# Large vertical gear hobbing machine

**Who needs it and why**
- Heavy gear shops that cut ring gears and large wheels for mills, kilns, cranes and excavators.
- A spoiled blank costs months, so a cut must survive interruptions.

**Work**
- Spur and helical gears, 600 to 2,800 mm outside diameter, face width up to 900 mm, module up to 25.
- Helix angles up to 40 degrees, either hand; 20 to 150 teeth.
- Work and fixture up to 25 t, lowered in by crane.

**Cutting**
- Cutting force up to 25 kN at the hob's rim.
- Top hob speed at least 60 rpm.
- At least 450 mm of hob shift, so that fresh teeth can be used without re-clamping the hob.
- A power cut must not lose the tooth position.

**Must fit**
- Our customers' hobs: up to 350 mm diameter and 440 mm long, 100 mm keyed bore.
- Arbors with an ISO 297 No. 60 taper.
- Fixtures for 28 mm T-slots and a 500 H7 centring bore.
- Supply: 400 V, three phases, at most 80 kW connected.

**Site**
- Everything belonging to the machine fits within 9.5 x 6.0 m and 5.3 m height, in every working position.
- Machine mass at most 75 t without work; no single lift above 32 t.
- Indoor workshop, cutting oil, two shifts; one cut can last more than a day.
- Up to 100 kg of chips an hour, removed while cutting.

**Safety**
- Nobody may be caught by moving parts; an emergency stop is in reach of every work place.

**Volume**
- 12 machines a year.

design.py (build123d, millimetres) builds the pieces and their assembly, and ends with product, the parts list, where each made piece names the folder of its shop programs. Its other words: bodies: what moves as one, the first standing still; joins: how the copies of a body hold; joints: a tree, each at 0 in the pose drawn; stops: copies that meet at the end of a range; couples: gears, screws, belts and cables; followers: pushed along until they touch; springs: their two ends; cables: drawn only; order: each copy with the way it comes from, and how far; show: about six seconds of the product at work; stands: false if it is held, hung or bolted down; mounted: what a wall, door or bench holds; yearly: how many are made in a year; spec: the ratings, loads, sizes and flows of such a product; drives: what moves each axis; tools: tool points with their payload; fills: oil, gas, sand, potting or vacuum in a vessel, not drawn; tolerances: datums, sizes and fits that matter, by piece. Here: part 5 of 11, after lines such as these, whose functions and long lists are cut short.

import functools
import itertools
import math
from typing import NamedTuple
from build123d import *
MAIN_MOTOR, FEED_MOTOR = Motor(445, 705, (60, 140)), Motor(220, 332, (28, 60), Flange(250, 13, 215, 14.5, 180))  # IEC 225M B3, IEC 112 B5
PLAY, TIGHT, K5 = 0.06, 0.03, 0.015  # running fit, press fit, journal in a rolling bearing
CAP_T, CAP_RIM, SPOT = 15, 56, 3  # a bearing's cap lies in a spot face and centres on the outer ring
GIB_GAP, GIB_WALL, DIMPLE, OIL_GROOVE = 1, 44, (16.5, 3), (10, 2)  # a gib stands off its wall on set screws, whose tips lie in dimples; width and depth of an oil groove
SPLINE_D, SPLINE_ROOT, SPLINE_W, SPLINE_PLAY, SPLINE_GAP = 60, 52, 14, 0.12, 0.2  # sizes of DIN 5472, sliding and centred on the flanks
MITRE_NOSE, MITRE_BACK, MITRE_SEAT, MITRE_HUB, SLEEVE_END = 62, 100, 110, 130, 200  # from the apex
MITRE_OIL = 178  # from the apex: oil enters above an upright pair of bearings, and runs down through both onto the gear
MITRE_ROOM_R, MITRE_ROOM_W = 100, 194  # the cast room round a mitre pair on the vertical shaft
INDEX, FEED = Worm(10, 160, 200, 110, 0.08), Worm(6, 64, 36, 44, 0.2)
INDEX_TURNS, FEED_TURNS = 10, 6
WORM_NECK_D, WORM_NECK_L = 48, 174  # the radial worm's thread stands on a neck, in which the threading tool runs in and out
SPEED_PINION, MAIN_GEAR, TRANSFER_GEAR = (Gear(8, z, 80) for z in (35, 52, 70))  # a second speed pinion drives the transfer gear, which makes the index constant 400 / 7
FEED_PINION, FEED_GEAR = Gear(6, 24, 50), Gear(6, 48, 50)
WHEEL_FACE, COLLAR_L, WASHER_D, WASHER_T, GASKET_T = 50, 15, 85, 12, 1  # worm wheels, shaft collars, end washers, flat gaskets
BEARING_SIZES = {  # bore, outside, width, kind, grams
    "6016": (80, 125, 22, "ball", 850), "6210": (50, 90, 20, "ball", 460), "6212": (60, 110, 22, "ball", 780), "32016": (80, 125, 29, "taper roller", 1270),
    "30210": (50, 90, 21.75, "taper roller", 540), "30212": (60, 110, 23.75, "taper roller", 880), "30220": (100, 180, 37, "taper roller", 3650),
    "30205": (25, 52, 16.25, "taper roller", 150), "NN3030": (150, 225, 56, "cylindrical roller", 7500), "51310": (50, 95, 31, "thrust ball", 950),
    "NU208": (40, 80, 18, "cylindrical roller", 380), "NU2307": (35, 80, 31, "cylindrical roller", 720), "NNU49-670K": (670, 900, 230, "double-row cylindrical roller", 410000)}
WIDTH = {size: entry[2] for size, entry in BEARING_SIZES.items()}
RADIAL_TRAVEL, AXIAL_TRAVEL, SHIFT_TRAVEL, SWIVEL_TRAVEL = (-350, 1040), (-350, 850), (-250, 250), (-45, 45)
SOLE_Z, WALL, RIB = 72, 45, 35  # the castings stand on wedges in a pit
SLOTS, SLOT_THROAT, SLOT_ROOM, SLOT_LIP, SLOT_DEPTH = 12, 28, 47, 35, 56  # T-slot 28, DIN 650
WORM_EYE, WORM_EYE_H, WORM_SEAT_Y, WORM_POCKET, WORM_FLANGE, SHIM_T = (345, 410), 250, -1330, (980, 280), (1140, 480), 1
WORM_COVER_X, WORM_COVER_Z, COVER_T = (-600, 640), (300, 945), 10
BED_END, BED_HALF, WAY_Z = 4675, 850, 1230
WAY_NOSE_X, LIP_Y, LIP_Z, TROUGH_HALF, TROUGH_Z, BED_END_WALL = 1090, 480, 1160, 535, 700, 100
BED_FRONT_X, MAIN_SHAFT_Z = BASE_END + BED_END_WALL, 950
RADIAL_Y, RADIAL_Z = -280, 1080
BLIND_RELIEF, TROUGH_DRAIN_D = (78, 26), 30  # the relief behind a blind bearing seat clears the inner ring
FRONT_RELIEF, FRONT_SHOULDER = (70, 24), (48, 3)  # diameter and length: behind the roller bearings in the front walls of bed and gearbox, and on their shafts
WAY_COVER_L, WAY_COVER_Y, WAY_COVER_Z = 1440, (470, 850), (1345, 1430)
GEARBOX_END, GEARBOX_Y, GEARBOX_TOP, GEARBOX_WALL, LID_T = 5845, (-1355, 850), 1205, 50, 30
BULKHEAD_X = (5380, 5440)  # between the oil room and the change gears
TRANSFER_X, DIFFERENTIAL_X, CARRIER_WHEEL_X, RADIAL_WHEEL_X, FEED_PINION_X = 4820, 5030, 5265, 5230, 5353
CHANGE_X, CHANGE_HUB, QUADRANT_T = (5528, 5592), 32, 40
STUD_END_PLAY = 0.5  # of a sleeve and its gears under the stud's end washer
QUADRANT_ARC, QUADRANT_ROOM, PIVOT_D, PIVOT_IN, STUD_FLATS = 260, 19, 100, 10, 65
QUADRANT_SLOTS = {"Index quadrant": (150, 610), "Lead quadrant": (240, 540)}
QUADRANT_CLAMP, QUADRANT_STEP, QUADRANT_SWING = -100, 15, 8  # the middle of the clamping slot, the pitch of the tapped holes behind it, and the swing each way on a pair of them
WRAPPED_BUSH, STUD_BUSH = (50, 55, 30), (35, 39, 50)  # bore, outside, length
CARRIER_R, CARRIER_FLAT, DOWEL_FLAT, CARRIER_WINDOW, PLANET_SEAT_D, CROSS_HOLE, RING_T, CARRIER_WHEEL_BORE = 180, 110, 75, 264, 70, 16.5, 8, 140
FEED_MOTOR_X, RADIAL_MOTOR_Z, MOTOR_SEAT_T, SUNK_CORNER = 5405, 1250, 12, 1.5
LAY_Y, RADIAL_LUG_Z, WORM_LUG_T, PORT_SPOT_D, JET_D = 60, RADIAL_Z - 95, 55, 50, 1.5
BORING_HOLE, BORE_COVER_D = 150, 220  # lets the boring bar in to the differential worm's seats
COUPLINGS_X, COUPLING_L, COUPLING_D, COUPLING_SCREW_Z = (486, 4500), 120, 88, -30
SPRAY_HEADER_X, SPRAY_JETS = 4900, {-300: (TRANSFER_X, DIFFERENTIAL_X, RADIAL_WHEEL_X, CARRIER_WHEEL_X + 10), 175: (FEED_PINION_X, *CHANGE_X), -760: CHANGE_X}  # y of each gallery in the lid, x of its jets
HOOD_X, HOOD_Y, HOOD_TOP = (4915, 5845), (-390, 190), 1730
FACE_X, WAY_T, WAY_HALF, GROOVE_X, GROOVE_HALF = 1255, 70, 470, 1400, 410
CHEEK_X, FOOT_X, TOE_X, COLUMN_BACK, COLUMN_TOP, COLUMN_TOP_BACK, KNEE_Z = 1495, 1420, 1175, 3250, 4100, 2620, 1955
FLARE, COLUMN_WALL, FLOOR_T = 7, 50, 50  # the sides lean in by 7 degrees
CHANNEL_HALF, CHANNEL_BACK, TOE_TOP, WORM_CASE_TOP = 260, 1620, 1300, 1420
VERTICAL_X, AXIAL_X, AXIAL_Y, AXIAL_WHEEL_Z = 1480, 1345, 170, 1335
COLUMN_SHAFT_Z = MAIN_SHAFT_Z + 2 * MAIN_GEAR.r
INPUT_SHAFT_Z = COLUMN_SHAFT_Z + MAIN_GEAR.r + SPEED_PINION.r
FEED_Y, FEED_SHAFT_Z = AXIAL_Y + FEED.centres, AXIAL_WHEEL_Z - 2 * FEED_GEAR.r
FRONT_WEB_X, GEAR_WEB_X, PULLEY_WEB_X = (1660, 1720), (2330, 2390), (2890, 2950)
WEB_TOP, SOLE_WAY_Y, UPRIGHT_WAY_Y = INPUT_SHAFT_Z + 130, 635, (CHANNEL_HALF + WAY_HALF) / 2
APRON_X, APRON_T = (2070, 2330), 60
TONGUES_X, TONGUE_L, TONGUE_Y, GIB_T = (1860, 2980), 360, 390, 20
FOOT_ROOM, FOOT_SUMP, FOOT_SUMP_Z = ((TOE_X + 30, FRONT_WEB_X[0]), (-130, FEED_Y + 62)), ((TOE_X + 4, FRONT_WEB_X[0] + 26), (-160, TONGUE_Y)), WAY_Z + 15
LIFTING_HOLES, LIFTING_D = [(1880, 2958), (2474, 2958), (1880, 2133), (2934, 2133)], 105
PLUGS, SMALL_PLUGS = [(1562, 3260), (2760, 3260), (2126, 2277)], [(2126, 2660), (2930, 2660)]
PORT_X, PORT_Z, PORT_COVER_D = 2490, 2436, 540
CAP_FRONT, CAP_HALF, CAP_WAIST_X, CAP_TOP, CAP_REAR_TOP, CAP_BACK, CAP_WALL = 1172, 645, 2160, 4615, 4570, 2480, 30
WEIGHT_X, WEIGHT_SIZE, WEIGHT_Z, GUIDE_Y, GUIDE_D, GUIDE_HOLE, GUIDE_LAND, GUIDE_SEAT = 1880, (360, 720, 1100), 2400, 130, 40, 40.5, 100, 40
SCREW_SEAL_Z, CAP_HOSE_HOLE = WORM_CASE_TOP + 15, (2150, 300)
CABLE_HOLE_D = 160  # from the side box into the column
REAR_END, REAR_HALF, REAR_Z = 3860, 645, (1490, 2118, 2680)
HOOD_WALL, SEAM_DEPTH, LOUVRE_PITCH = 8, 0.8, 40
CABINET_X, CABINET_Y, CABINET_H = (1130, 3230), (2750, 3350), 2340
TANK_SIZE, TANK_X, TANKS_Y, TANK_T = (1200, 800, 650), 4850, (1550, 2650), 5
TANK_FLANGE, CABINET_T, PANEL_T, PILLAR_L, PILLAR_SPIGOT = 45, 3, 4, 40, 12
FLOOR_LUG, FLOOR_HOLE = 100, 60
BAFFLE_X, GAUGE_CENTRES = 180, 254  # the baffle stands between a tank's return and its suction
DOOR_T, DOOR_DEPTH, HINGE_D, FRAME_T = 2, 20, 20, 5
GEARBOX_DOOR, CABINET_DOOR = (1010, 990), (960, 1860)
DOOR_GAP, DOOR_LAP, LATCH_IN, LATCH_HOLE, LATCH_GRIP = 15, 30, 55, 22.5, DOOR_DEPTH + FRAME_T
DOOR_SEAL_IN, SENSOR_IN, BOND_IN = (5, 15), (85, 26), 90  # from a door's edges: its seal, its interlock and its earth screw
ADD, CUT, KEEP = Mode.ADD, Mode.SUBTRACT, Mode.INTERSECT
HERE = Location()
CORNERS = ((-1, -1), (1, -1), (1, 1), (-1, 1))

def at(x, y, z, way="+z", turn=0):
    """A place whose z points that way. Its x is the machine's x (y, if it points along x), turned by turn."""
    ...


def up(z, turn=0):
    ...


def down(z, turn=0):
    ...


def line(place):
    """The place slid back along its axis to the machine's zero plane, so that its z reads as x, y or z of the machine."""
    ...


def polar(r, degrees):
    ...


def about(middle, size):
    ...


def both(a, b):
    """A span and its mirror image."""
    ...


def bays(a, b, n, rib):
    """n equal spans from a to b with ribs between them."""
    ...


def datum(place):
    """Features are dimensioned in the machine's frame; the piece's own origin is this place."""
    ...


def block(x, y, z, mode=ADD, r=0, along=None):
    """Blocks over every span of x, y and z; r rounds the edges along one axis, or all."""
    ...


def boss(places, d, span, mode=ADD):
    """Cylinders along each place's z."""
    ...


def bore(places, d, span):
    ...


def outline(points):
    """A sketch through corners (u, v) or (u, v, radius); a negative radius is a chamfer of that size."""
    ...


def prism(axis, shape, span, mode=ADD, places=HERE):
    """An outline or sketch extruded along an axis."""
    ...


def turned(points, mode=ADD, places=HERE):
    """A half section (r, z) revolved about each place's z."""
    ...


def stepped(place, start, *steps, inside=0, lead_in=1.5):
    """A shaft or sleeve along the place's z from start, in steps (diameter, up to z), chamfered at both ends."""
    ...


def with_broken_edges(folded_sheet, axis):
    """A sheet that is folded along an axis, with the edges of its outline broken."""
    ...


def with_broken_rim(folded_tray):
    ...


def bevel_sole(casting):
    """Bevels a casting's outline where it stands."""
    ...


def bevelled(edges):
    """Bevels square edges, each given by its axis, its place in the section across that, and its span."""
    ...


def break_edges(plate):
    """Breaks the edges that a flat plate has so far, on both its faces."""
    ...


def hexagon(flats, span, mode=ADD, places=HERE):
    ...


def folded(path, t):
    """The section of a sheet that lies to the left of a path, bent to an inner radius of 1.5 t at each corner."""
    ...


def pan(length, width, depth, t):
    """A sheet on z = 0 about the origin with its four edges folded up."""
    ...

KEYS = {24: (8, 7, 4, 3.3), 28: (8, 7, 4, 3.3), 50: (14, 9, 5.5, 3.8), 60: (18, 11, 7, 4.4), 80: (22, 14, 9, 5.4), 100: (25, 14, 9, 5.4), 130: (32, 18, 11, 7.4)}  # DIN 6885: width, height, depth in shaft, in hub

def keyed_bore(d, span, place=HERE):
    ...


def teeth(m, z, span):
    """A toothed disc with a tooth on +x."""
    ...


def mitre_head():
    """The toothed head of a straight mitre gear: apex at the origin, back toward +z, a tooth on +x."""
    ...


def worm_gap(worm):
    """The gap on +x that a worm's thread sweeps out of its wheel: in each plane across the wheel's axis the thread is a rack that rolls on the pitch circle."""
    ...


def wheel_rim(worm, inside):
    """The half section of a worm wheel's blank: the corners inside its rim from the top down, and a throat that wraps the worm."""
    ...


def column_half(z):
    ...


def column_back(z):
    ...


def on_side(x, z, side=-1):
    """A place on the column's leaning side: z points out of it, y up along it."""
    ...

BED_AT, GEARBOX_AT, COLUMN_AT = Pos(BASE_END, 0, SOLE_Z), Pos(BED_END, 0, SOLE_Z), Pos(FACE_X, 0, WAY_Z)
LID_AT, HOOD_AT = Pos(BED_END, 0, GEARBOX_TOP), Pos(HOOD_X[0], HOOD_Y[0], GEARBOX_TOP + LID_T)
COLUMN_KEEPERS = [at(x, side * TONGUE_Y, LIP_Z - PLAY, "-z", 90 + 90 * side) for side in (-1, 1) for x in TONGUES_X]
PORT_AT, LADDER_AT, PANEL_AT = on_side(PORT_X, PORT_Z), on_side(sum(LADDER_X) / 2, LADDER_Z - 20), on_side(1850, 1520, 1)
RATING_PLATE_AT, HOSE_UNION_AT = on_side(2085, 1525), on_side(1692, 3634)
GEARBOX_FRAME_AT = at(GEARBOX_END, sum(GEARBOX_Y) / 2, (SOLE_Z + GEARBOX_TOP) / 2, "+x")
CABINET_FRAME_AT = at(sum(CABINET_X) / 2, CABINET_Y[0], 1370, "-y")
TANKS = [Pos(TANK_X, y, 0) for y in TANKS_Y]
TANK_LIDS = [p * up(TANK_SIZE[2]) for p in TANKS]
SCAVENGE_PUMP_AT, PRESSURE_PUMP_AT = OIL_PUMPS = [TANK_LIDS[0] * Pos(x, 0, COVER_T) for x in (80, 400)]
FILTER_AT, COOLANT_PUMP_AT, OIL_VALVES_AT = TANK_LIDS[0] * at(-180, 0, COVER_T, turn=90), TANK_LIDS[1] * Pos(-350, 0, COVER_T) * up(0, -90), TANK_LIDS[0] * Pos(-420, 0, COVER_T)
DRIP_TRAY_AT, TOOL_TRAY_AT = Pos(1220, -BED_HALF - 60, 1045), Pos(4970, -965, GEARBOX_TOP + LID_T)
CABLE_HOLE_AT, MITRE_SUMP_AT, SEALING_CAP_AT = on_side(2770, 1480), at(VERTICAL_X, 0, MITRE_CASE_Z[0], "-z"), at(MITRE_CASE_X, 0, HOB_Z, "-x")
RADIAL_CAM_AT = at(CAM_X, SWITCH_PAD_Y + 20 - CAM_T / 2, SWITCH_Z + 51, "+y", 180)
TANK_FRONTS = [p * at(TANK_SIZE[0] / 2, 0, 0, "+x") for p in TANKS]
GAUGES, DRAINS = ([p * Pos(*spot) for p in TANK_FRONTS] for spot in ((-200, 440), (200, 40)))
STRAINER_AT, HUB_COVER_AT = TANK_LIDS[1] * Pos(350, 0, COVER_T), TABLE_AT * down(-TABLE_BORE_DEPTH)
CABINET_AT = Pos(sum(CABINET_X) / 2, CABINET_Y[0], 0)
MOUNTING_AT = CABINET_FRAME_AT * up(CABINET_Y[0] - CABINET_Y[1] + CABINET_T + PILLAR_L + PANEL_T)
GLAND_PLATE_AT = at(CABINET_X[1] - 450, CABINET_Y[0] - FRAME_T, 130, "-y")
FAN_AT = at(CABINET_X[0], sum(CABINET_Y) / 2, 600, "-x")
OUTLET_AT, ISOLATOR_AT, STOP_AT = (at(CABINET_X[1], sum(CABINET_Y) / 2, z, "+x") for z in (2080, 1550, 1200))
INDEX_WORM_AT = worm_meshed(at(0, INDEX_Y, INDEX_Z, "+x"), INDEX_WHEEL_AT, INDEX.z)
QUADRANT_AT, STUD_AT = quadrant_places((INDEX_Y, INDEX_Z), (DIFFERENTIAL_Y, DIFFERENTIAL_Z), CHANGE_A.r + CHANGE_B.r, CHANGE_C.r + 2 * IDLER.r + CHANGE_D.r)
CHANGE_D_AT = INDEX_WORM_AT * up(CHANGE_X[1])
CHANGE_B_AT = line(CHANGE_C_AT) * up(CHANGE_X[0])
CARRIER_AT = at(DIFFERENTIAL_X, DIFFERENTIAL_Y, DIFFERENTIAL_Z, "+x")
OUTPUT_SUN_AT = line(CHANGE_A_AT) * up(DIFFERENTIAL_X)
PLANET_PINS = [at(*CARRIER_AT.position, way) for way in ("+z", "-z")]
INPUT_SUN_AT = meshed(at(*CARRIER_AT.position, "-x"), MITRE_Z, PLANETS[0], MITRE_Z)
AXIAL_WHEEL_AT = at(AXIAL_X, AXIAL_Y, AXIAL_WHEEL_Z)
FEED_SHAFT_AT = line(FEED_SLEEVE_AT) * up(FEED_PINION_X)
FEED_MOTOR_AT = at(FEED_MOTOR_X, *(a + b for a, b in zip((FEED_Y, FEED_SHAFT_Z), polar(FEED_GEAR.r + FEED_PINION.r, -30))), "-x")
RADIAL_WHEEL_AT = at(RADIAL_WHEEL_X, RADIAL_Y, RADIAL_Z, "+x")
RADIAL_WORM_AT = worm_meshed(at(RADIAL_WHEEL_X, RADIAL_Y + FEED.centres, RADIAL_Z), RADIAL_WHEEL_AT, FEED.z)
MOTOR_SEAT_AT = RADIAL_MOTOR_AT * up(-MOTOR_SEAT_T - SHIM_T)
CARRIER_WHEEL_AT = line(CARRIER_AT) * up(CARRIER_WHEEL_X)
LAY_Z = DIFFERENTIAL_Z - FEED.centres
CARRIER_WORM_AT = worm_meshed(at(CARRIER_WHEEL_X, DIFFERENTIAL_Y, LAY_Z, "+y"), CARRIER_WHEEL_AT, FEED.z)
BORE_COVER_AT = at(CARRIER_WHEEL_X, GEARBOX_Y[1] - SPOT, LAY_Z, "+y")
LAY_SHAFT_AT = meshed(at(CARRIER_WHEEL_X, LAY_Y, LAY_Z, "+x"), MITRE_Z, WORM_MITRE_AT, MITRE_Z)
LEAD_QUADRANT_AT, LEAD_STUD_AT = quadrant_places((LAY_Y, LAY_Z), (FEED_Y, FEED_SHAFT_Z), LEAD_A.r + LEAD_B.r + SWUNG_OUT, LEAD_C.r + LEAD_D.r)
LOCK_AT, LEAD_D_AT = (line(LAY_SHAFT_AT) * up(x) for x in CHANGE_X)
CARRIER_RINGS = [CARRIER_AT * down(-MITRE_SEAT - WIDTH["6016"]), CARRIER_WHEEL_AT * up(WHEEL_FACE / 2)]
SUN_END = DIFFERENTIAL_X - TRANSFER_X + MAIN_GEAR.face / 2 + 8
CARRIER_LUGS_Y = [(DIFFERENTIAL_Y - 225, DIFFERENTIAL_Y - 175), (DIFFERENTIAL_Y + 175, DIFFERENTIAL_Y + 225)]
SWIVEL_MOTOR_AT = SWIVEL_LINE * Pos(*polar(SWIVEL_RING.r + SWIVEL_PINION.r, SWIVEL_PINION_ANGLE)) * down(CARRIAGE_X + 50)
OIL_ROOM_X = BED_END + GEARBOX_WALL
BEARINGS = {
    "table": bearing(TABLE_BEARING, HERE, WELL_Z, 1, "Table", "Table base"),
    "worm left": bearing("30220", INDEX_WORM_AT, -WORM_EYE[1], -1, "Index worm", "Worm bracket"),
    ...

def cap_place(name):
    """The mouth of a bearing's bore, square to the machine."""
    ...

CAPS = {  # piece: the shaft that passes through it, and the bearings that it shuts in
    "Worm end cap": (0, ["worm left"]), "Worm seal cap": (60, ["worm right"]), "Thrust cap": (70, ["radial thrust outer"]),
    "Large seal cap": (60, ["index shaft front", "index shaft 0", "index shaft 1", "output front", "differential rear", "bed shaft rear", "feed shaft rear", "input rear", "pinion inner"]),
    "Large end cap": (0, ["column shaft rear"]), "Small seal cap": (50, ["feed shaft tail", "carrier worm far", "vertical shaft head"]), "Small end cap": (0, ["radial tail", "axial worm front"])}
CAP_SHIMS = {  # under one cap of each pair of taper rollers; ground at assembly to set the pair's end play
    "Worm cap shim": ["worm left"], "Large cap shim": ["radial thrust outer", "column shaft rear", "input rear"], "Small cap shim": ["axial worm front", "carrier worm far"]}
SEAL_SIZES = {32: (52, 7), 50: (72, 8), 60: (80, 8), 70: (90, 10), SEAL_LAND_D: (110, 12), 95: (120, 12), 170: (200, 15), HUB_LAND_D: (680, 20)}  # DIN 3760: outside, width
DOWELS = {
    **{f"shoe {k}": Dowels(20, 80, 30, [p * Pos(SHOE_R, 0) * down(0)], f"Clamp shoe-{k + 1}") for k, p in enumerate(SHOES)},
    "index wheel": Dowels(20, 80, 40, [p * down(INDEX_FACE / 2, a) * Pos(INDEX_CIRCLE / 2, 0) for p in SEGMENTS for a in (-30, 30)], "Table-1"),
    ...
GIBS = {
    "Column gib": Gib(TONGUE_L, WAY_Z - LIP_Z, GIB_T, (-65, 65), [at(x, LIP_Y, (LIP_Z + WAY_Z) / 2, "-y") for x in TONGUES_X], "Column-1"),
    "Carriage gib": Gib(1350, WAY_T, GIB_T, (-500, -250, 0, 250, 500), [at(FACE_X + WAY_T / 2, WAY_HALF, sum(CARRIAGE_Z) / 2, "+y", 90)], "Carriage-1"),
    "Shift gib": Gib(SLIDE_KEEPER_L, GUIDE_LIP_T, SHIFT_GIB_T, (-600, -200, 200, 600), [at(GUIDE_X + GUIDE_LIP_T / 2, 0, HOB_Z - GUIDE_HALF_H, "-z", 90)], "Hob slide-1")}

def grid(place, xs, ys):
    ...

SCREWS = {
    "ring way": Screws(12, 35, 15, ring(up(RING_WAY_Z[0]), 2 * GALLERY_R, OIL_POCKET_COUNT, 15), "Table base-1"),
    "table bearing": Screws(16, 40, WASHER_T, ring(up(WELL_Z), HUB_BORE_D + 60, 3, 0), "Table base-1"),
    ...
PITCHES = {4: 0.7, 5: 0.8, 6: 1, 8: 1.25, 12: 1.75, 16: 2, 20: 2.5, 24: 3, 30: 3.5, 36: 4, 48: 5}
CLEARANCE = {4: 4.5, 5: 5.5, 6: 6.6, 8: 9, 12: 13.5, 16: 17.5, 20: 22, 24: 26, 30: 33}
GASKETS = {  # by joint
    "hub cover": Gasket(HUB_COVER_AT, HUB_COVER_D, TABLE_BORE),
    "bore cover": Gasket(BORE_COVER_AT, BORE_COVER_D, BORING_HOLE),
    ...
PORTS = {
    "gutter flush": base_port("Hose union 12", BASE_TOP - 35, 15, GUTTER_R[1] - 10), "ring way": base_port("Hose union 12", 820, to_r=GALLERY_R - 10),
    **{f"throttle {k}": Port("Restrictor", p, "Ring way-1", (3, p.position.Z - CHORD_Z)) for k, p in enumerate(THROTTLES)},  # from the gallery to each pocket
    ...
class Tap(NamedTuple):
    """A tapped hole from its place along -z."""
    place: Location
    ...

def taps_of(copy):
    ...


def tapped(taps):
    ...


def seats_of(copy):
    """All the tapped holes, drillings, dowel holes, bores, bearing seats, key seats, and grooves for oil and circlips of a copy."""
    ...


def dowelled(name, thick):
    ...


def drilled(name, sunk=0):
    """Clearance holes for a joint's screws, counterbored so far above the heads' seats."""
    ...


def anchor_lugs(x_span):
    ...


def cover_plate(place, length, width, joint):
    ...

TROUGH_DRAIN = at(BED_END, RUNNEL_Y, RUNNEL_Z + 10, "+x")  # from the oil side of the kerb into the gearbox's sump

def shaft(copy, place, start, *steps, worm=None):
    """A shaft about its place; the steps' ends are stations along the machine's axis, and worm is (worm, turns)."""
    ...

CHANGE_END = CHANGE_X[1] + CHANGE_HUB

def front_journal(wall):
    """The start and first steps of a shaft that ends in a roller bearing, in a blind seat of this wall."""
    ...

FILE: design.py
# ---------------------------------------------------------------- end gearbox
def make_gearbox_housing():
    (near, far), floor = GEARBOX_Y, SOLE_Z + GEARBOX_WALL
    inside = (near + GEARBOX_WALL, far - GEARBOX_WALL)
    with BuildPart() as housing, datum(GEARBOX_AT):
        prism("z", [(BED_END, near, 70), (GEARBOX_END, near), (GEARBOX_END, far), (BED_END, far)], (SOLE_Z, GEARBOX_TOP))
        block((OIL_ROOM_X, BULKHEAD_X[0]), inside, (floor, GEARBOX_TOP), CUT, 30, "z")
        block((BULKHEAD_X[1], GEARBOX_END), inside, (floor, GEARBOX_TOP), CUT)
        block((GEARBOX_END - GEARBOX_WALL, GEARBOX_END), inside, [(floor, floor + GEARBOX_WALL), (GEARBOX_TOP - GEARBOX_WALL, GEARBOX_TOP)])
        block(BULKHEAD_X, (560, 660), (floor, floor + GEARBOX_WALL), CUT)  # the change gears' oil runs back to the sump
        block((BED_END, OIL_ROOM_X), (RADIAL_Y - 110, FEED_Y + 110), (MAIN_SHAFT_Z - 100, GEARBOX_TOP + 50), CUT, 30, "x")  # the bed's shafts come in here
        block((CARRIER_WHEEL_X - 78, BULKHEAD_X[0]), CARRIER_LUGS_Y, about(LAY_Z, 156))
        block((RADIAL_WHEEL_X - 70, BULKHEAD_X[0]), about(RADIAL_Y + FEED.centres, 124), (RADIAL_LUG_Z - WORM_LUG_T, RADIAL_LUG_Z))
        block(about(5765, 40), (near, near + 25), (1035, 1135), CUT, 15, "y")  # oil level slot
        bore([line(INDEX_WORM_AT), line(CARRIER_AT), line(LAY_SHAFT_AT)], 110, BULKHEAD_X)
        bore(TROUGH_DRAIN, TROUGH_DRAIN_D, (0, GEARBOX_WALL))
        bore([p.place for p in PORTS.values() if p.host == "Gearbox housing-1"], PORT_SPOT_D, (0, SPOT))
        bore([line(FEED_SHAFT_AT), line(RADIAL_WHEEL_AT)], 90, BULKHEAD_X)
        bore(line(INDEX_WORM_AT), 110, (BED_END, OIL_ROOM_X))
        bore([line(CARRIER_AT), line(LAY_SHAFT_AT)], FRONT_RELIEF[0], (OIL_ROOM_X - FRONT_RELIEF[1], OIL_ROOM_X))
        bore(BORE_COVER_AT, BORING_HOLE, (-GEARBOX_WALL, 0))
        bore(BORE_COVER_AT, BORE_COVER_D + 2, (0, SPOT))
        bore(line(CARRIER_WORM_AT), 90, CARRIER_LUGS_Y[1])
        bore(line(CARRIER_WORM_AT), BLIND_RELIEF[0], CARRIER_LUGS_Y[0])
        bore(cap_place("radial worm foot"), BLIND_RELIEF[0], (-WORM_LUG_T, 0))
        bore(FEED_MOTOR_AT, 270, (-GEARBOX_WALL, 0))
        bore(FEED_MOTOR_AT, FEED_MOTOR.flange.spigot, (0, GEARBOX_WALL))  # IEC 112 B5
        anchor_lugs((BED_END, GEARBOX_END))
        bevel_sole(housing)
        seats_of("Gearbox housing-1")
    return housing.part


JETS = [at(x, y, GEARBOX_TOP, "-z") for y, xs in SPRAY_JETS.items() for x in xs]
LID_EYES = [Tap(at(sum(BULKHEAD_X) / 2, y, GEARBOX_TOP + LID_T), 16, 2, LID_T + 4) for y in (-1150, 650)]  # for lifting eyes
LID_EDGES = [("x", (GEARBOX_Y[1], GEARBOX_TOP + LID_T), (BED_END, GEARBOX_END)), ("y", (GEARBOX_END, GEARBOX_TOP + LID_T), GEARBOX_Y)]  # above its two milled sides


def make_gearbox_lid():
    near, far = GEARBOX_Y
    with BuildPart() as lid, datum(LID_AT):
        prism("z", [(BED_END + 1, near, 70), (GEARBOX_END, near), (GEARBOX_END, far), (BED_END + 1, far)], (GEARBOX_TOP, GEARBOX_TOP + LID_T))
        boss(MOTOR_SEAT_AT, FEED_MOTOR.flange.d + 10, (-LID_T / 2, 0))
        bore(JETS, JET_D, (-LID_T / 2, 0))
        bevelled(LID_EDGES)
        tapped(LID_EYES)
        dowelled("gearbox lid", LID_T)
        drilled("gearbox lid", LID_T)
        seats_of("Gearbox lid-1")
    return lid.part


def make_motor_seat():
    """Carries the radial motor and the worm's seal; its spigot bears on the cup of the worm's upper bearing."""
    cup, d = cap_place("radial worm head").position.Z - MOTOR_SEAT_AT.position.Z, BEARING_SIZES["30210"][1]
    top = SHIM_T + MOTOR_SEAT_T
    with BuildPart() as seat:
        stepped(HERE, cup, (d - TIGHT, SHIM_T), (FEED_MOTOR.flange.d, top), inside=SEAL_SIZES[50][0], lead_in=0.5)
        bore(HERE, FEED_MOTOR.flange.spigot, (top - 4.5, top))  # IEC 112 B5
        bore(HERE, d - 12, (cup, cup + 4))
        with datum(MOTOR_SEAT_AT):
            drilled("radial motor")
    return seat.part


def make_motor_seat_shim():
    with BuildPart() as shim:  # ground at assembly to set the end play of the radial worm's taper rollers
        boss(HERE, FEED_MOTOR.flange.d, (0, SHIM_T))
        bore(HERE, BEARING_SIZES["30210"][1] + 1, (0, SHIM_T))
        with datum(MOTOR_SEAT_AT):
            drilled("radial motor")
    return shim.part


def make_bore_cover():
    with BuildPart() as cover:
        boss(HERE, BORE_COVER_D, (0, COVER_T))
        with datum(BORE_COVER_AT):
            drilled("bore cover")
    return cover.part


def louvres(place, width, count, pitch=LOUVRE_PITCH):
    """Cast louvres from the place downward: a slot through the wall under each sloping lip."""
    rows = [place * Pos(0, -k * pitch) for k in range(count)]
    prism("x", [(0, -1), (0, 12), (4, 12), (pitch / 2, 0), (pitch / 2, -1)], about(0, width + 10), places=rows)
    prism("x", [(-14, -HOOD_WALL - 1), (0, -HOOD_WALL - 1), (0, 1), (-14, 1)], about(0, width), CUT, rows)


def make_feed_hood():
    (x0, x1), (y0, y1), foot = HOOD_X, HOOD_Y, GEARBOX_TOP + LID_T
    with BuildPart() as hood, datum(HOOD_AT):
        block(HOOD_X, HOOD_Y, (foot - 50, HOOD_TOP), r=20)
        block(HOOD_X, HOOD_Y, (foot - 50, foot), CUT)
        prism("z", [(-35, -22, 10), (35, -22, 10), (35, 22, 10), (-35, 22, 10)], (0, 12), places=SCREWS["feed hood"].places)
        block((x0 + HOOD_WALL, x1 - HOOD_WALL), (y0 + HOOD_WALL, y1 - HOOD_WALL), (foot - 50, HOOD_TOP - HOOD_WALL), CUT, 12)
        block((x0 + 70, x0 + 290), (y0, y0 + HOOD_WALL), (1440, 1575), CUT, 12, "y")  # air and cable opening
        louvres(at(x0 + 320, y1, HOOD_TOP - 120, "+y", 180), 300, 5)
        drilled("feed hood")
        seats_of("Feed hood-1")
    return hood.part


def folded_tool_tray():
    with BuildPart() as tray:
        pan(560, 160, 160, 3)
        with datum(TOOL_TRAY_AT):
            drilled("tool tray")
    return tray.part


def make_tool_tray():
    return with_broken_rim(folded_tool_tray())


@functools.cache
def gear_disc(gear):
    with BuildPart(mode=Mode.PRIVATE) as disc:
        teeth(gear.m, gear.z, about(0, gear.face))
    return disc.part


def keyed_gear(gear, d, hub=None):
    """A spur gear about the middle of its face; hub is the span of a hub that stands out."""
    with BuildPart() as wheel:
        add(gear_disc(gear))
        if hub:
            boss(HERE, d + 40, hub)
        keyed_bore(d, about(0, 3 * gear.face))
    return wheel.part


def make_main_gear():
    return keyed_gear(MAIN_GEAR, 60)


def make_transfer_gear():
    return keyed_gear(TRANSFER_GEAR, 80)


def make_feed_gear():
    return keyed_gear(FEED_GEAR, 50)


def make_feed_pinion():
    """Warmed to 120 C, it slides onto its motor's keyed shaft, so that no force passes through the motor's bearings."""
    return keyed_gear(FEED_PINION, 28, (FEED_PINION_X - FEED_MOTOR_X + 5, 0))


def make_change_gear(gear, d=60):
    return keyed_gear(gear, d, (-CHANGE_HUB, CHANGE_HUB))


def feed_rim(bore_d=0):
    hub, side, half = FEED.centres - FEED.d / 2 - 2 * FEED.m, WHEEL_FACE / 2, FEED.face / 2
    return wheel_rim(FEED, [(hub, half), (hub, side), (bore_d / 2, side), (bore_d / 2, -side), (hub, -side), (hub, -half)])


@functools.cache
def feed_wheel_disc():
    with BuildPart(mode=Mode.PRIVATE) as disc:
        add(Solid.revolve(feed_rim(), 360, Axis.Z))
        add([up(0, 360 * (k + 0.5) / FEED.z) * worm_gap(FEED) for k in range(FEED.z)], mode=CUT)
    return disc.part


def make_feed_wheel():
    with BuildPart() as wheel:
        add(feed_wheel_disc())
        keyed_bore(60, about(0, WHEEL_FACE))
    return wheel.part


def make_carrier_wheel():
    with BuildPart() as wheel:
        add(feed_wheel_disc())
        bore(HERE, CARRIER_WHEEL_BORE, about(0, WHEEL_FACE))
        with datum(CARRIER_WHEEL_AT):
            drilled("carrier wheel")
    return wheel.part


def make_mitre_gear():
    with BuildPart() as gear:
        add(mitre_head())
        boss(HERE, 90, (MITRE_BACK, MITRE_HUB))
        keyed_bore(50, (0, MITRE_HUB))
    return gear.part


def make_planet_gear():
    with BuildPart() as gear:
        add(mitre_head())
        bore(HERE, 55, (0, MITRE_BACK))
    return gear.part


def make_input_sun_gear():
    with BuildPart() as gear:
        stepped(HERE, MITRE_BACK - 2, (90, MITRE_SEAT), (80 + K5, SUN_END))
        with datum(INPUT_SUN_AT):
            seats_of("Input sun gear-1")
        add(mitre_head())
        bore(HERE, 55, (0, SUN_END))
    return gear.part


def make_differential_carrier():
    r, wheel, front = CARRIER_R, CARRIER_WHEEL_X - DIFFERENTIAL_X, -MITRE_SEAT - WIDTH["6016"]
    with BuildPart() as carrier:
        turned([(50, front), (r, front, 15), (r, wheel - 42, 15), (50, wheel - 42)])
        block(both(CARRIER_FLAT, r), (-r, r), (-2 * r, 2 * r), CUT)
        block(both(DOWEL_FLAT, r), (-r, r), (-30, 30), CUT, 10, "y")
        turned([(50, wheel - 50), (98, wheel - 50), (98, wheel - WHEEL_FACE / 2), (70 - PLAY, wheel - WHEEL_FACE / 2), (70 - PLAY, wheel + WHEEL_FACE / 2 - 0.5), (50, wheel + WHEEL_FACE / 2 - 0.5)])
        block((-r, r), about(0, CARRIER_WINDOW), (-MITRE_SEAT, MITRE_HUB + 32), CUT, 12, "x")
        with datum(CARRIER_AT):
            bore(PLANET_PINS, PLANET_SEAT_D, (MITRE_BACK, r))
            bore(DOWELS["planet pins"].places, DOWELS["planet pins"].d, (-r, r))
            seats_of("Differential carrier-1")
    return carrier.part


def make_carrier_ring():
    with BuildPart() as plate:
        stepped(HERE, 0, (192, RING_T), inside=100, lead_in=1)
        with datum(CARRIER_RINGS[0]):
            drilled("carrier front")
    return plate.part


def make_planet_pin():
    with BuildPart() as pin:
        stepped(HERE, MITRE_NOSE, (50 - PLAY, MITRE_BACK), (PLANET_SEAT_D + TIGHT, CARRIER_R - 8))
        with datum(PLANET_PINS[0]):
            bore(DOWELS["planet pins"].places[0], CROSS_HOLE, (-40, 40))
    return pin.part


def make_differential_shaft():
    return shaft("Differential shaft-1", OUTPUT_SUN_AT, *front_journal(OIL_ROOM_X), (50 - PLAY, DIFFERENTIAL_X + 50), (50 + K5, DIFFERENTIAL_X + MITRE_HUB),
                 (60 + K5, CARRIER_WHEEL_X + WHEEL_FACE / 2), (70, BULKHEAD_X[1] - WIDTH["6212"]), (60 + K5, CHANGE_X[0] - CHANGE_HUB - COLLAR_L), (60 - TIGHT, CHANGE_X[0] + CHANGE_HUB - 1))


def make_differential_worm():
    (_, near), (_, far) = CARRIER_LUGS_Y
    width = WIDTH["30210"]
    return shaft("Differential worm-1", CARRIER_WORM_AT, near - width, (50 + K5, near), (58, far - width), (50 + K5, far + 20), (50 - TIGHT, LAY_Y - MITRE_NOSE + 9), worm=(FEED, FEED_TURNS))


def make_lay_shaft():
    return shaft("Lay shaft-1", LAY_SHAFT_AT, *front_journal(OIL_ROOM_X), (49, CARRIER_WHEEL_X + 50), (50 + K5, CARRIER_WHEEL_X + MITRE_HUB), (70, BULKHEAD_X[1] - PIVOT_IN - WIDTH["6212"]),
                 (60 + K5, BULKHEAD_X[1] + 10), (60 - TIGHT, CHANGE_END - 1))


def make_differential_lock():
    """Holds the lay shaft while spur gears are cut; for helical ones its screw is taken out and the quadrant swung in."""
    with BuildPart() as lock:
        stepped(HERE, -CHANGE_HUB - 16, (275, -CHANGE_HUB), (100, CHANGE_HUB))
        keyed_bore(60, about(0, 4 * CHANGE_HUB))
        with datum(LOCK_AT):
            drilled("lock")
    return lock.part


def make_output_shaft():
    return shaft("Output shaft-1", CHANGE_D_AT, COUPLINGS_X[1] + 1, (SPLINE_D - PLAY, BED_END - 20), (60 + K5, BED_END + WIDTH["6212"]), (70, BULKHEAD_X[1] - PIVOT_IN - WIDTH["6212"]), (60 + K5, BULKHEAD_X[1] + 10),
                 (60 - TIGHT, CHANGE_END - 1))

def make_radial_worm():
    d, socket = FEED_MOTOR.shaft[0], (RADIAL_MOTOR_Z - RADIAL_Z - 64, RADIAL_MOTOR_Z - RADIAL_Z)
    width, _, _, depth = KEYS[d]
    with BuildPart() as worm:
        add(shaft("Radial worm-1", RADIAL_WORM_AT, RADIAL_LUG_Z - WIDTH["30210"], (50 + K5, RADIAL_LUG_Z), (58, RADIAL_Z - WORM_NECK_L / 2), (WORM_NECK_D, RADIAL_Z + WORM_NECK_L / 2),
                  (58, GEARBOX_TOP), (50 + K5, RADIAL_MOTOR_Z - 6), worm=(FEED, FEED_TURNS)))
        bore(HERE, d, socket)
        block((0, d / 2 + depth + SUNK_CORNER), about(0, width), socket, CUT, SUNK_CORNER, "z")  # the blind keyway's round corners clear the key
    return worm.part


TOOLING_HOLES = [Pos(x, y) for x, y in ((-60, 55), (-130, -150), (90, -170), (185, 45), (430, 45), (430, -45))]  # hold the quadrant while it is milled


def quadrant_outline(name):
    rim = [(*polar(QUADRANT_ARC + 70, a), r) for a, r in ((-135, 40), (-100, 100), (-65, 40))]
    return outline([(-95, 95, 90), *rim, (150, -60, 40), *((QUADRANT_SLOTS[name][1] + 30, y, 40) for y in (-60, 60)), (100, 95, 100)])


def quadrant_arc():
    with BuildSketch(mode=Mode.PRIVATE) as slot:
        SlotArc(Edge.make_three_point_arc(*(polar(QUADRANT_ARC, a) for a in (QUADRANT_CLAMP + k * (QUADRANT_STEP + QUADRANT_SWING) for k in (-1, 0, 1)))), CLEARANCE[20])
    return slot.sketch.face()


def quadrant_slot(name):
    """The stud's slot, and the room behind it for the T-nut."""
    (start, end), r = QUADRANT_SLOTS[name], 12
    return [outline([(end + over if a > 0 else start - over, b * width / 2, r) for a, b in CORNERS]) for width, over in ((SLOT_THROAT, 0), (SLOT_ROOM, r))]


def make_quadrant(name):
    with BuildPart() as quadrant:
        prism("z", quadrant_outline(name), (0, QUADRANT_T))
        prism("z", quadrant_arc(), (0, QUADRANT_T), CUT)
        bore(HERE, PIVOT_D, (0, QUADRANT_T))
        bore(TOOLING_HOLES, CLEARANCE[6], (0, QUADRANT_T))
        for slot, deep in zip(quadrant_slot(name), (QUADRANT_T, QUADRANT_ROOM)):
            prism("z", slot, (0, deep), CUT)
        with datum(LEAD_QUADRANT_AT):
            seats_of(name + "-1")
    return quadrant.part


def seal_room(d, outside):
    """From the bearing's face on z = 0: room for its inner ring and circlip, the seal's seat, and the shaft's hole."""
    bore(HERE, outside - 14, (0, 4))
    if d:
        bore(HERE, SEAL_SIZES[d][0], (0, 4 + SEAL_SIZES[d][1]))
        bore(HERE, d + 4, (0, 2 * QUADRANT_T))


def make_quadrant_pivot():
    with BuildPart() as pivot:
        stepped(HERE, 0, (110 - PLAY, PIVOT_IN), (PIVOT_D - PLAY, PIVOT_IN + QUADRANT_T - 2), lead_in=1)
        seal_room(60, 110)
    return pivot.part


def make_change_gear_stud():
    flange = BULKHEAD_X[1] + QUADRANT_T
    with BuildPart() as stud, datum(STUD_AT):
        stepped(line(STUD_AT), BULKHEAD_X[1] + 4, (24, flange - 6), (19.5, flange), (STUD_BUSH[0] - PLAY, CHANGE_END + STUD_END_PLAY))
        hexagon(STUD_FLATS, (flange, flange + 10), places=line(STUD_AT))
        seats_of("Change gear stud-1")
    return stud.part


def make_stud_sleeve():
    with BuildPart() as sleeve:
        stepped(HERE, -CHANGE_HUB - 6, (80, -CHANGE_HUB), (60 - TIGHT, 3 * CHANGE_HUB), inside=STUD_BUSH[1])
        with datum(CHANGE_B_AT):
            seats_of("Stud sleeve-1")
    return sleeve.part


def make_shaft_collar():
    with BuildPart() as collar:
        stepped(HERE, -COLLAR_L, (WASHER_D, 0), inside=60)
    return collar.part


def make_end_washer():
    with BuildPart() as washer:
        stepped(HERE, 0, (WASHER_D, WASHER_T), inside=CLEARANCE[16])
    return washer.part


def make_bearing_cap(name):
    """Bears on the outer ring; a seal cap lets the shaft through, and its nose can carry a guard tube."""
    d, (first, *_) = CAPS[name]
    outside = BEARING_SIZES[BEARINGS[first].size][1]
    nose = [(SEAL_SIZES[d][0] + 14, 15 if name == "Worm seal cap" else 20)] if d else []
    with BuildPart() as cap:
        stepped(HERE, -SPOT, (outside + CAP_RIM, CAP_T - SPOT), *nose, lead_in=1)
        bore(HERE, outside + TIGHT, (-SPOT, 0))
        seal_room(d, outside)
        with datum(cap_place(first)):
            drilled(first)
    return cap.part


def make_cap_shim(name):
    first = CAP_SHIMS[name][0]
    outside = BEARING_SIZES[BEARINGS[first].size][1]
    with BuildPart() as shim:
        boss(HERE, outside + CAP_RIM, (0, SHIM_T))
        bore(HERE, outside + 1, (0, SHIM_T))
        with datum(cap_place(first) * up(-SPOT)):
            drilled(first)
    return shim.part


# ---------------------------------------------------------------- doors, cabinet and tanks
PILLARS = [SCREWS[f"pillar {k}"].places[0] for k in range(6)]
GAUGE_TAPS = [Tap(p, 12, PITCHES[12], 10) for p in grid(GAUGES[0], (0,), about(0, GAUGE_CENTRES))]


def door_frame(size, door, t):
    """A plate with the openings of two doors and a mullion between them."""
    block(about(0, size[0]), about(0, size[1]), (0, t))
    block(both(DOOR_GAP + DOOR_LAP, DOOR_GAP + door[0] - DOOR_LAP), about(0, door[1] - 2 * DOOR_LAP), (0, t), CUT, 20, "z")
    boss(grid(HERE, about(0, 2 * (DOOR_GAP + SENSOR_IN[0])), (door[1] / 2 - SENSOR_IN[1],)), DOOR_LAP, (0, t))  # tabs for the interlocks


def door_places(frame, door, t):
    """For the two doors of a frame, whose z points out: the door (its hinge edge at +x, its z pointing in), its two hinges and its latch."""
    leaves = [frame * up(t, turn) * Pos(DOOR_GAP + door[0] / 2, 0) for turn in (0, 180)]
    hinges = [frame * up(t) * Pos(side * (DOOR_GAP + door[0] + HINGE_D / 2), y * (door[1] / 2 - 160), HINGE_D / 2) * Rot(-90, 0, 0) for side in (1, -1) for y in (-1, 1)]
    return [p * down(DOOR_DEPTH) for p in leaves], hinges, [p * Pos(LATCH_IN - door[0] / 2, 0, DOOR_DEPTH) for p in leaves]


DOORS, HINGES, LATCHES = (a + b for a, b in zip(door_places(GEARBOX_FRAME_AT, GEARBOX_DOOR, FRAME_T), door_places(CABINET_FRAME_AT, CABINET_DOOR, FRAME_T)))
BOND_AT = Pos(CABINET_DOOR[0] / 2 - BOND_IN, 0)


def make_gearbox_door_frame():
    with BuildPart() as frame:
        door_frame((GEARBOX_Y[1] - GEARBOX_Y[0], GEARBOX_TOP - SOLE_Z), GEARBOX_DOOR, FRAME_T)
        break_edges(frame)
        with datum(GEARBOX_FRAME_AT):
            drilled("door frame")
            seats_of("Gearbox door frame-1")
    return frame.part


def make_door(size):
    with BuildPart() as door:
        pan(*size, DOOR_DEPTH, DOOR_T)
        bore(Pos(LATCH_IN - size[0] / 2, 0), LATCH_HOLE, (0, DOOR_T))
        if size == CABINET_DOOR:
            bore(BOND_AT, CLEARANCE[6], (0, DOOR_T))
    return door.part


def folded_cabinet():
    half, deep = (CABINET_X[1] - CABINET_X[0]) / 2, CABINET_Y[1] - CABINET_Y[0]
    with BuildPart() as shell:
        prism("z", folded([(half, 0), (half, deep), (-half, deep), (-half, 0)], CABINET_T), (TANK_T, CABINET_H - TANK_T))
        with datum(CABINET_AT):
            prism("z", [(a * 146, b * 146, 3) for a, b in CORNERS], (-CABINET_T, 0), CUT, [FAN_AT, OUTLET_AT])
            bore(ISOLATOR_AT, 120, (-CABINET_T, 0))
            bore(STOP_AT, 20, (-CABINET_T, 0))
            bore(PILLARS, PILLAR_SPIGOT, (-PILLAR_L - CABINET_T, 0))
            seats_of("Cabinet shell-1")
    return shell.part


def make_cabinet_shell():
    return with_broken_edges(folded_cabinet(), Axis.Z)


def make_panel_pillar():
    with BuildPart() as pillar:
        stepped(HERE, -PILLAR_L - CABINET_T, (PILLAR_SPIGOT - PLAY, -PILLAR_L), (28, 0), lead_in=0.5)
        with datum(SCREWS["pillar 0"].places[0]):
            seats_of("Panel pillar-1")
    return pillar.part


def make_mounting_panel():
    with BuildPart() as panel:
        block((-950, 950), (-850, 850), (-PANEL_T, 0), r=10, along="z")
        with datum(MOUNTING_AT):
            bore(PILLARS, CLEARANCE[8], (0, PANEL_T))
            seats_of("Mounting panel-1")
    return panel.part


def make_gland_plate():
    with BuildPart() as plate:
        add(cover_plate(GLAND_PLATE_AT, 460, 200, "gland plate"))
        with datum(GLAND_PLATE_AT):
            bore([p.place for p in PORTS.values() if p.piece == "Gland M50"], 50.4, (-PANEL_T, 0))
            tapped([t for t in taps_of("Gland plate-1") if t.d < 50])
    return plate.part


def make_cabinet_plate():
    with BuildPart() as plate:
        block(about(0, CABINET_X[1] - CABINET_X[0]), (-FRAME_T, CABINET_Y[1] - CABINET_Y[0]), (0, TANK_T))
        break_edges(plate)
    return plate.part


def make_cabinet_front():
    width, middle = CABINET_X[1] - CABINET_X[0], CABINET_FRAME_AT.position.Z
    with BuildPart() as front:
        door_frame((width, 2 * (CABINET_H - TANK_T - middle)), CABINET_DOOR, FRAME_T)
        block(about(0, width), (TANK_T - middle, middle - CABINET_H + 10), (0, FRAME_T))  # cable plinth
        break_edges(front)
        with datum(CABINET_FRAME_AT):
            prism("z", [(a * 200, b * 80, 10) for a, b in CORNERS], (-FRAME_T, 0), CUT, GLAND_PLATE_AT)
            seats_of("Cabinet front-1")
    return front.part


def make_floor_lug():
    with BuildPart() as lug:
        prism("z", [(0, -40), (FLOOR_LUG, -40, 15), (FLOOR_LUG, 40, 15), (0, 40)], (0, COVER_T))
        bore(Pos(FLOOR_HOLE, 0), CLEARANCE[24], (0, COVER_T))
    return lug.part


def make_tank_shell():
    length, width, high = TANK_SIZE
    side = [(width / 2, 0), (width / 2, high - TANK_T), (width / 2 + TANK_FLANGE, high - TANK_T)]
    with BuildPart() as shell:
        prism("x", folded([(-y, z) for y, z in side[::-1]] + side, TANK_T), about(0, length - 2 * TANK_T))
        with datum(TANKS[0]):
            seats_of("Tank shell-1")
    return shell.part


def make_tank_front():
    with BuildPart() as front:
        block(about(0, TANK_SIZE[1]), (0, TANK_SIZE[2]), (-TANK_T, 0))
        break_edges(front)
        with datum(TANK_FRONTS[0]):
            bore(DRAINS[0], 25, (-TANK_T, 0))
            tapped(GAUGE_TAPS)
    return front.part


def make_drain_boss():
    with BuildPart() as socket:
        stepped(HERE, 0, (42, 25), lead_in=1)
        with datum(DRAINS[0]):
            seats_of("Drain boss-1")
    return socket.part


def make_tank_baffle():
    half = TANK_SIZE[1] / 2 - TANK_T
    with BuildPart() as baffle:  # between return and suction
        prism("x", [(60 - half, TANK_T), (half - 60, TANK_T), (half, 65), (half, 400), (-half, 400), (-half, 65)], about(0, TANK_T))
    return baffle.part


def make_tank_end():
    with BuildPart() as end:
        block(about(0, TANK_T), about(0, TANK_SIZE[1]), (0, TANK_SIZE[2]))
        break_edges(end)
    return end.part


def tank_lid(copy, k, openings):
    with BuildPart() as lid:
        block(about(0, TANK_SIZE[0] + 20), about(0, TANK_SIZE[1] + 2 * TANK_FLANGE), (0, COVER_T), r=10, along="z")
        with datum(TANK_LIDS[k]):
            for places, d in openings:
                bore(places, d, (-COVER_T, 0))
            break_edges(lid)
            drilled(f"tank lid {k}")
            seats_of(copy)
    return lid.part


def make_oil_tank_lid():
    return tank_lid("Oil tank lid-1", 0, [(PRESSURE_PUMP_AT, 200), (FILTER_AT, 89)])


def make_coolant_tank_lid():
    return tank_lid("Coolant tank lid-1", 1, [(COOLANT_PUMP_AT, 140), (STRAINER_AT, 302)])


# ---------------------------------------------------------------- column and cap
def column_section(inset=0, low=WAY_Z, high=COLUMN_TOP):
    return [(inset - column_half(low), low), (column_half(low) - inset, low), (column_half(high) - inset, high), (inset - column_half(high), high)]


TONGUES_Y = [(PLAY - LIP_Y, -TONGUE_Y), (TONGUE_Y, LIP_Y - GIB_T - GIB_GAP)]


def column_room():
    """The core of the column: it leaves the walls, the ways' backing, three webs and the ring ribs."""
    floor, deck, front, wide = WAY_Z + FLOOR_T, COLUMN_TOP - 60, CHEEK_X + COLUMN_WALL, (-BED_HALF, BED_HALF)
    prism("y", [(front, floor), (COLUMN_BACK - COLUMN_WALL, floor), (COLUMN_BACK - COLUMN_WALL, KNEE_Z), (column_back(deck) - COLUMN_WALL, deck), (front, deck)], wide)
    prism("x", column_section(COLUMN_WALL), (TOE_X, COLUMN_BACK), KEEP)
    block((front, FRONT_WEB_X[0]), about(0, 2 * (CHANNEL_HALF + COLUMN_WALL)), (floor, deck), CUT)
    block((front, FRONT_WEB_X[1]), (-180, 420), (floor, COLUMN_SHAFT_Z + 130), CUT)
    block([GEAR_WEB_X, PULLEY_WEB_X], wide, (floor, WEB_TOP), CUT)
    for z in (2780, 3150, 3520):
        block((front, COLUMN_BACK), both(column_half(z) - 150, BED_HALF), about(z, RIB), CUT)
    block(GEAR_WEB_X, [(-400, -150), (100, 200)], (floor, floor + 220))  # windows over the rear cheek's screws
    boss(at(0, 0, COLUMN_SHAFT_Z + MITRE_OIL, "+x"), 70, GEAR_WEB_X)  # lets the drill through to the foot mitre's oil port
    block(PULLEY_WEB_X, (-300, 300), (floor, INPUT_SHAFT_Z - 90))
    block((GROOVE_X + COLUMN_WALL, front + 20), both(CHANNEL_HALF + COLUMN_WALL, GROOVE_HALF), bays(COLUMN_SHAFT_Z + 200, deck - RIB, 6, RIB), r=15, along="x")  # pockets behind the ways


COLUMN_EDGES = [("z", (x, side * y), (WORM_CASE_TOP, COLUMN_TOP)) for side in (-1, 1) for x, y in ((FACE_X, CHANNEL_HALF), (FACE_X, WAY_HALF), (FACE_X + WAY_T, WAY_HALF))]  # of the upright ways


def make_column():
    floor, way_back = WAY_Z + FLOOR_T, FACE_X + WAY_T
    way = [(FACE_X, WAY_HALF), (way_back, WAY_HALF), (way_back, GROOVE_HALF), (GROOVE_X, GROOVE_HALF), (GROOVE_X, WAY_HALF - 5, 10), (CHEEK_X + 30, WAY_HALF - 5)]
    with BuildPart() as column, datum(COLUMN_AT):
        prism("y", [(FOOT_X, WAY_Z), (COLUMN_BACK, WAY_Z), (COLUMN_BACK, KNEE_Z), (COLUMN_TOP_BACK, COLUMN_TOP), (CHEEK_X, COLUMN_TOP), (CHEEK_X, 1600, 60), (FOOT_X, 1530, 60)], (-BED_HALF, BED_HALF))
        prism("x", column_section(), (TOE_X, COLUMN_BACK), KEEP)
        fillet([e for e in column.edges() if abs(e.position_at(0).Z - e.position_at(1).Z) > 1], 30)
        prism("z", way + [(x, -y, *r) for x, y, *r in way[::-1]], (WAY_Z, COLUMN_TOP))
        block((TOE_X, FOOT_X), (-LIP_Y, LIP_Y), (WAY_Z, TOE_TOP))
        block((TOE_X, FACE_X), (-165, FEED_Y + 95), (WAY_Z, WORM_CASE_TOP))
        block((FACE_X, CHANNEL_BACK), (-CHANNEL_HALF, CHANNEL_HALF), (WORM_CASE_TOP, COLUMN_TOP), CUT)
        block((VERTICAL_X - 115, CHANNEL_BACK), (-112, 112), (WORM_CASE_TOP, COLUMN_SHAFT_Z + SLEEVE_END))  # case of the lowest mitre pair
        boss(line(AXIAL_WHEEL_AT), 145, (WORM_CASE_TOP, SCREW_SEAL_Z))  # seat of the axial screw's seal
        block((COLUMN_BACK - 40, COLUMN_BACK + 150), both(WAY_COVER_Y[0] + 40, WAY_COVER_Y[1] - 52), (WAY_COVER_Z[0], WAY_COVER_Z[1] - 5))
        turned([(0, -5), (52, -5), (52, 24, 10), (0, 24)], places=[on_side(x, z, side) for x, z in PLUGS for side in (-1, 1)])  # plugged core holes
        turned([(0, -5), (40, -5), (40, 8, 4), (0, 8)], places=[on_side(x, z) for x, z in SMALL_PLUGS])
        prism("z", [(a * 40, b * 90, 8) for a, b in CORNERS], (-5, 5), places=on_side(2145, 1780))  # pad of the lubrication chart
        boss(HOSE_UNION_AT, 80, (-5, 20))
        prism("z", [(a * 90, 45 + b * 25, 10) for a, b in CORNERS], (-65, 0), places=RADIAL_CAM_AT)
        block([about(x, TONGUE_L) for x in TONGUES_X], TONGUES_Y, (LIP_Z - PLAY, WAY_Z))
        bore(GIBS["Column gib"].screws, 44, (0, 30))  # cast recesses for the lock nuts
        with BuildPart(mode=CUT), datum(COLUMN_AT):
            column_room()
        block((FRONT_WEB_X[0] + 30, CAP_BACK), about(0, WEIGHT_SIZE[1] + 20), (COLUMN_TOP - 60, COLUMN_TOP), CUT, 20, "z")
        block((CHANNEL_BACK, FRONT_WEB_X[0]), about(SWIVEL_MOTOR_AT.position.Y, 210), about(SWIVEL_MOTOR_AT.position.Z + AXIAL_TRAVEL[1] - 30, 380), CUT, 40, "x")  # to the swivel's motor and brake
        block((PULLEY_WEB_X[1] + 10, COLUMN_BACK + 1), (-300, 300), (floor, REAR_Z[2] - 30), CUT, 40, "x")  # to the belt
        block((APRON_X[0] + APRON_T + 5, APRON_X[1] - 5), (-MAIN_GEAR.r - 20, FEED_Y + FEED_GEAR.r + 15), (WAY_Z, floor), CUT, 10, "z")
        block(*FOOT_ROOM, (WAY_Z, WORM_CASE_TOP - 35), CUT, 15, "z")  # oil room of worm and mitres
        block((VERTICAL_X - MITRE_ROOM_R, FRONT_WEB_X[0]), about(0, MITRE_ROOM_W), (WAY_Z, COLUMN_SHAFT_Z + MITRE_SEAT), CUT, 15, "z")
        block(*FOOT_SUMP, (WAY_Z, FOOT_SUMP_Z), CUT, 10, "z")
        block((FACE_X + COLUMN_WALL, CHEEK_X), (COLUMN_WALL - GROOVE_HALF, -190), (WAY_Z, WORM_CASE_TOP - COLUMN_WALL), CUT, 20, "z")  # cored out
        bore([on_side(x, z, side) for x, z in LIFTING_HOLES for side in (-1, 1)], LIFTING_D, (-COLUMN_WALL - 5, 1))
        for place, d in ((PORT_AT, PORT_COVER_D - 100), (CABLE_HOLE_AT, CABLE_HOLE_D), (PANEL_AT, 80)):
            bore(place, d, (-COLUMN_WALL - 5, 1))
        bevelled(COLUMN_EDGES)
        for name in ("cheek 0", "cheek 1"):
            drilled(name)
            dowelled(name, FLOOR_T)
        drilled("gussets")
        seats_of("Column-1")
    return column.part


def make_foot_sump():
    with BuildPart() as plate, datum(COLUMN_AT):
        block(*GASKETS["foot sump"].outside, (FOOT_SUMP_Z - SCREWS["foot sump"].grip, FOOT_SUMP_Z), r=10, along="z")
        drilled("foot sump")
    return plate.part


def keeper(place, length, width, thick, joint):
    with BuildPart() as strip:
        block(about(0, length), (0, width), (0, thick))
        with datum(place):
            drilled(joint, thick - SCREWS[joint].grip)
    return strip.part


def make_column_keeper():
    return keeper(COLUMN_KEEPERS[0], TONGUE_L, TROUGH_HALF - TONGUE_Y - 5, 40, "column keepers")
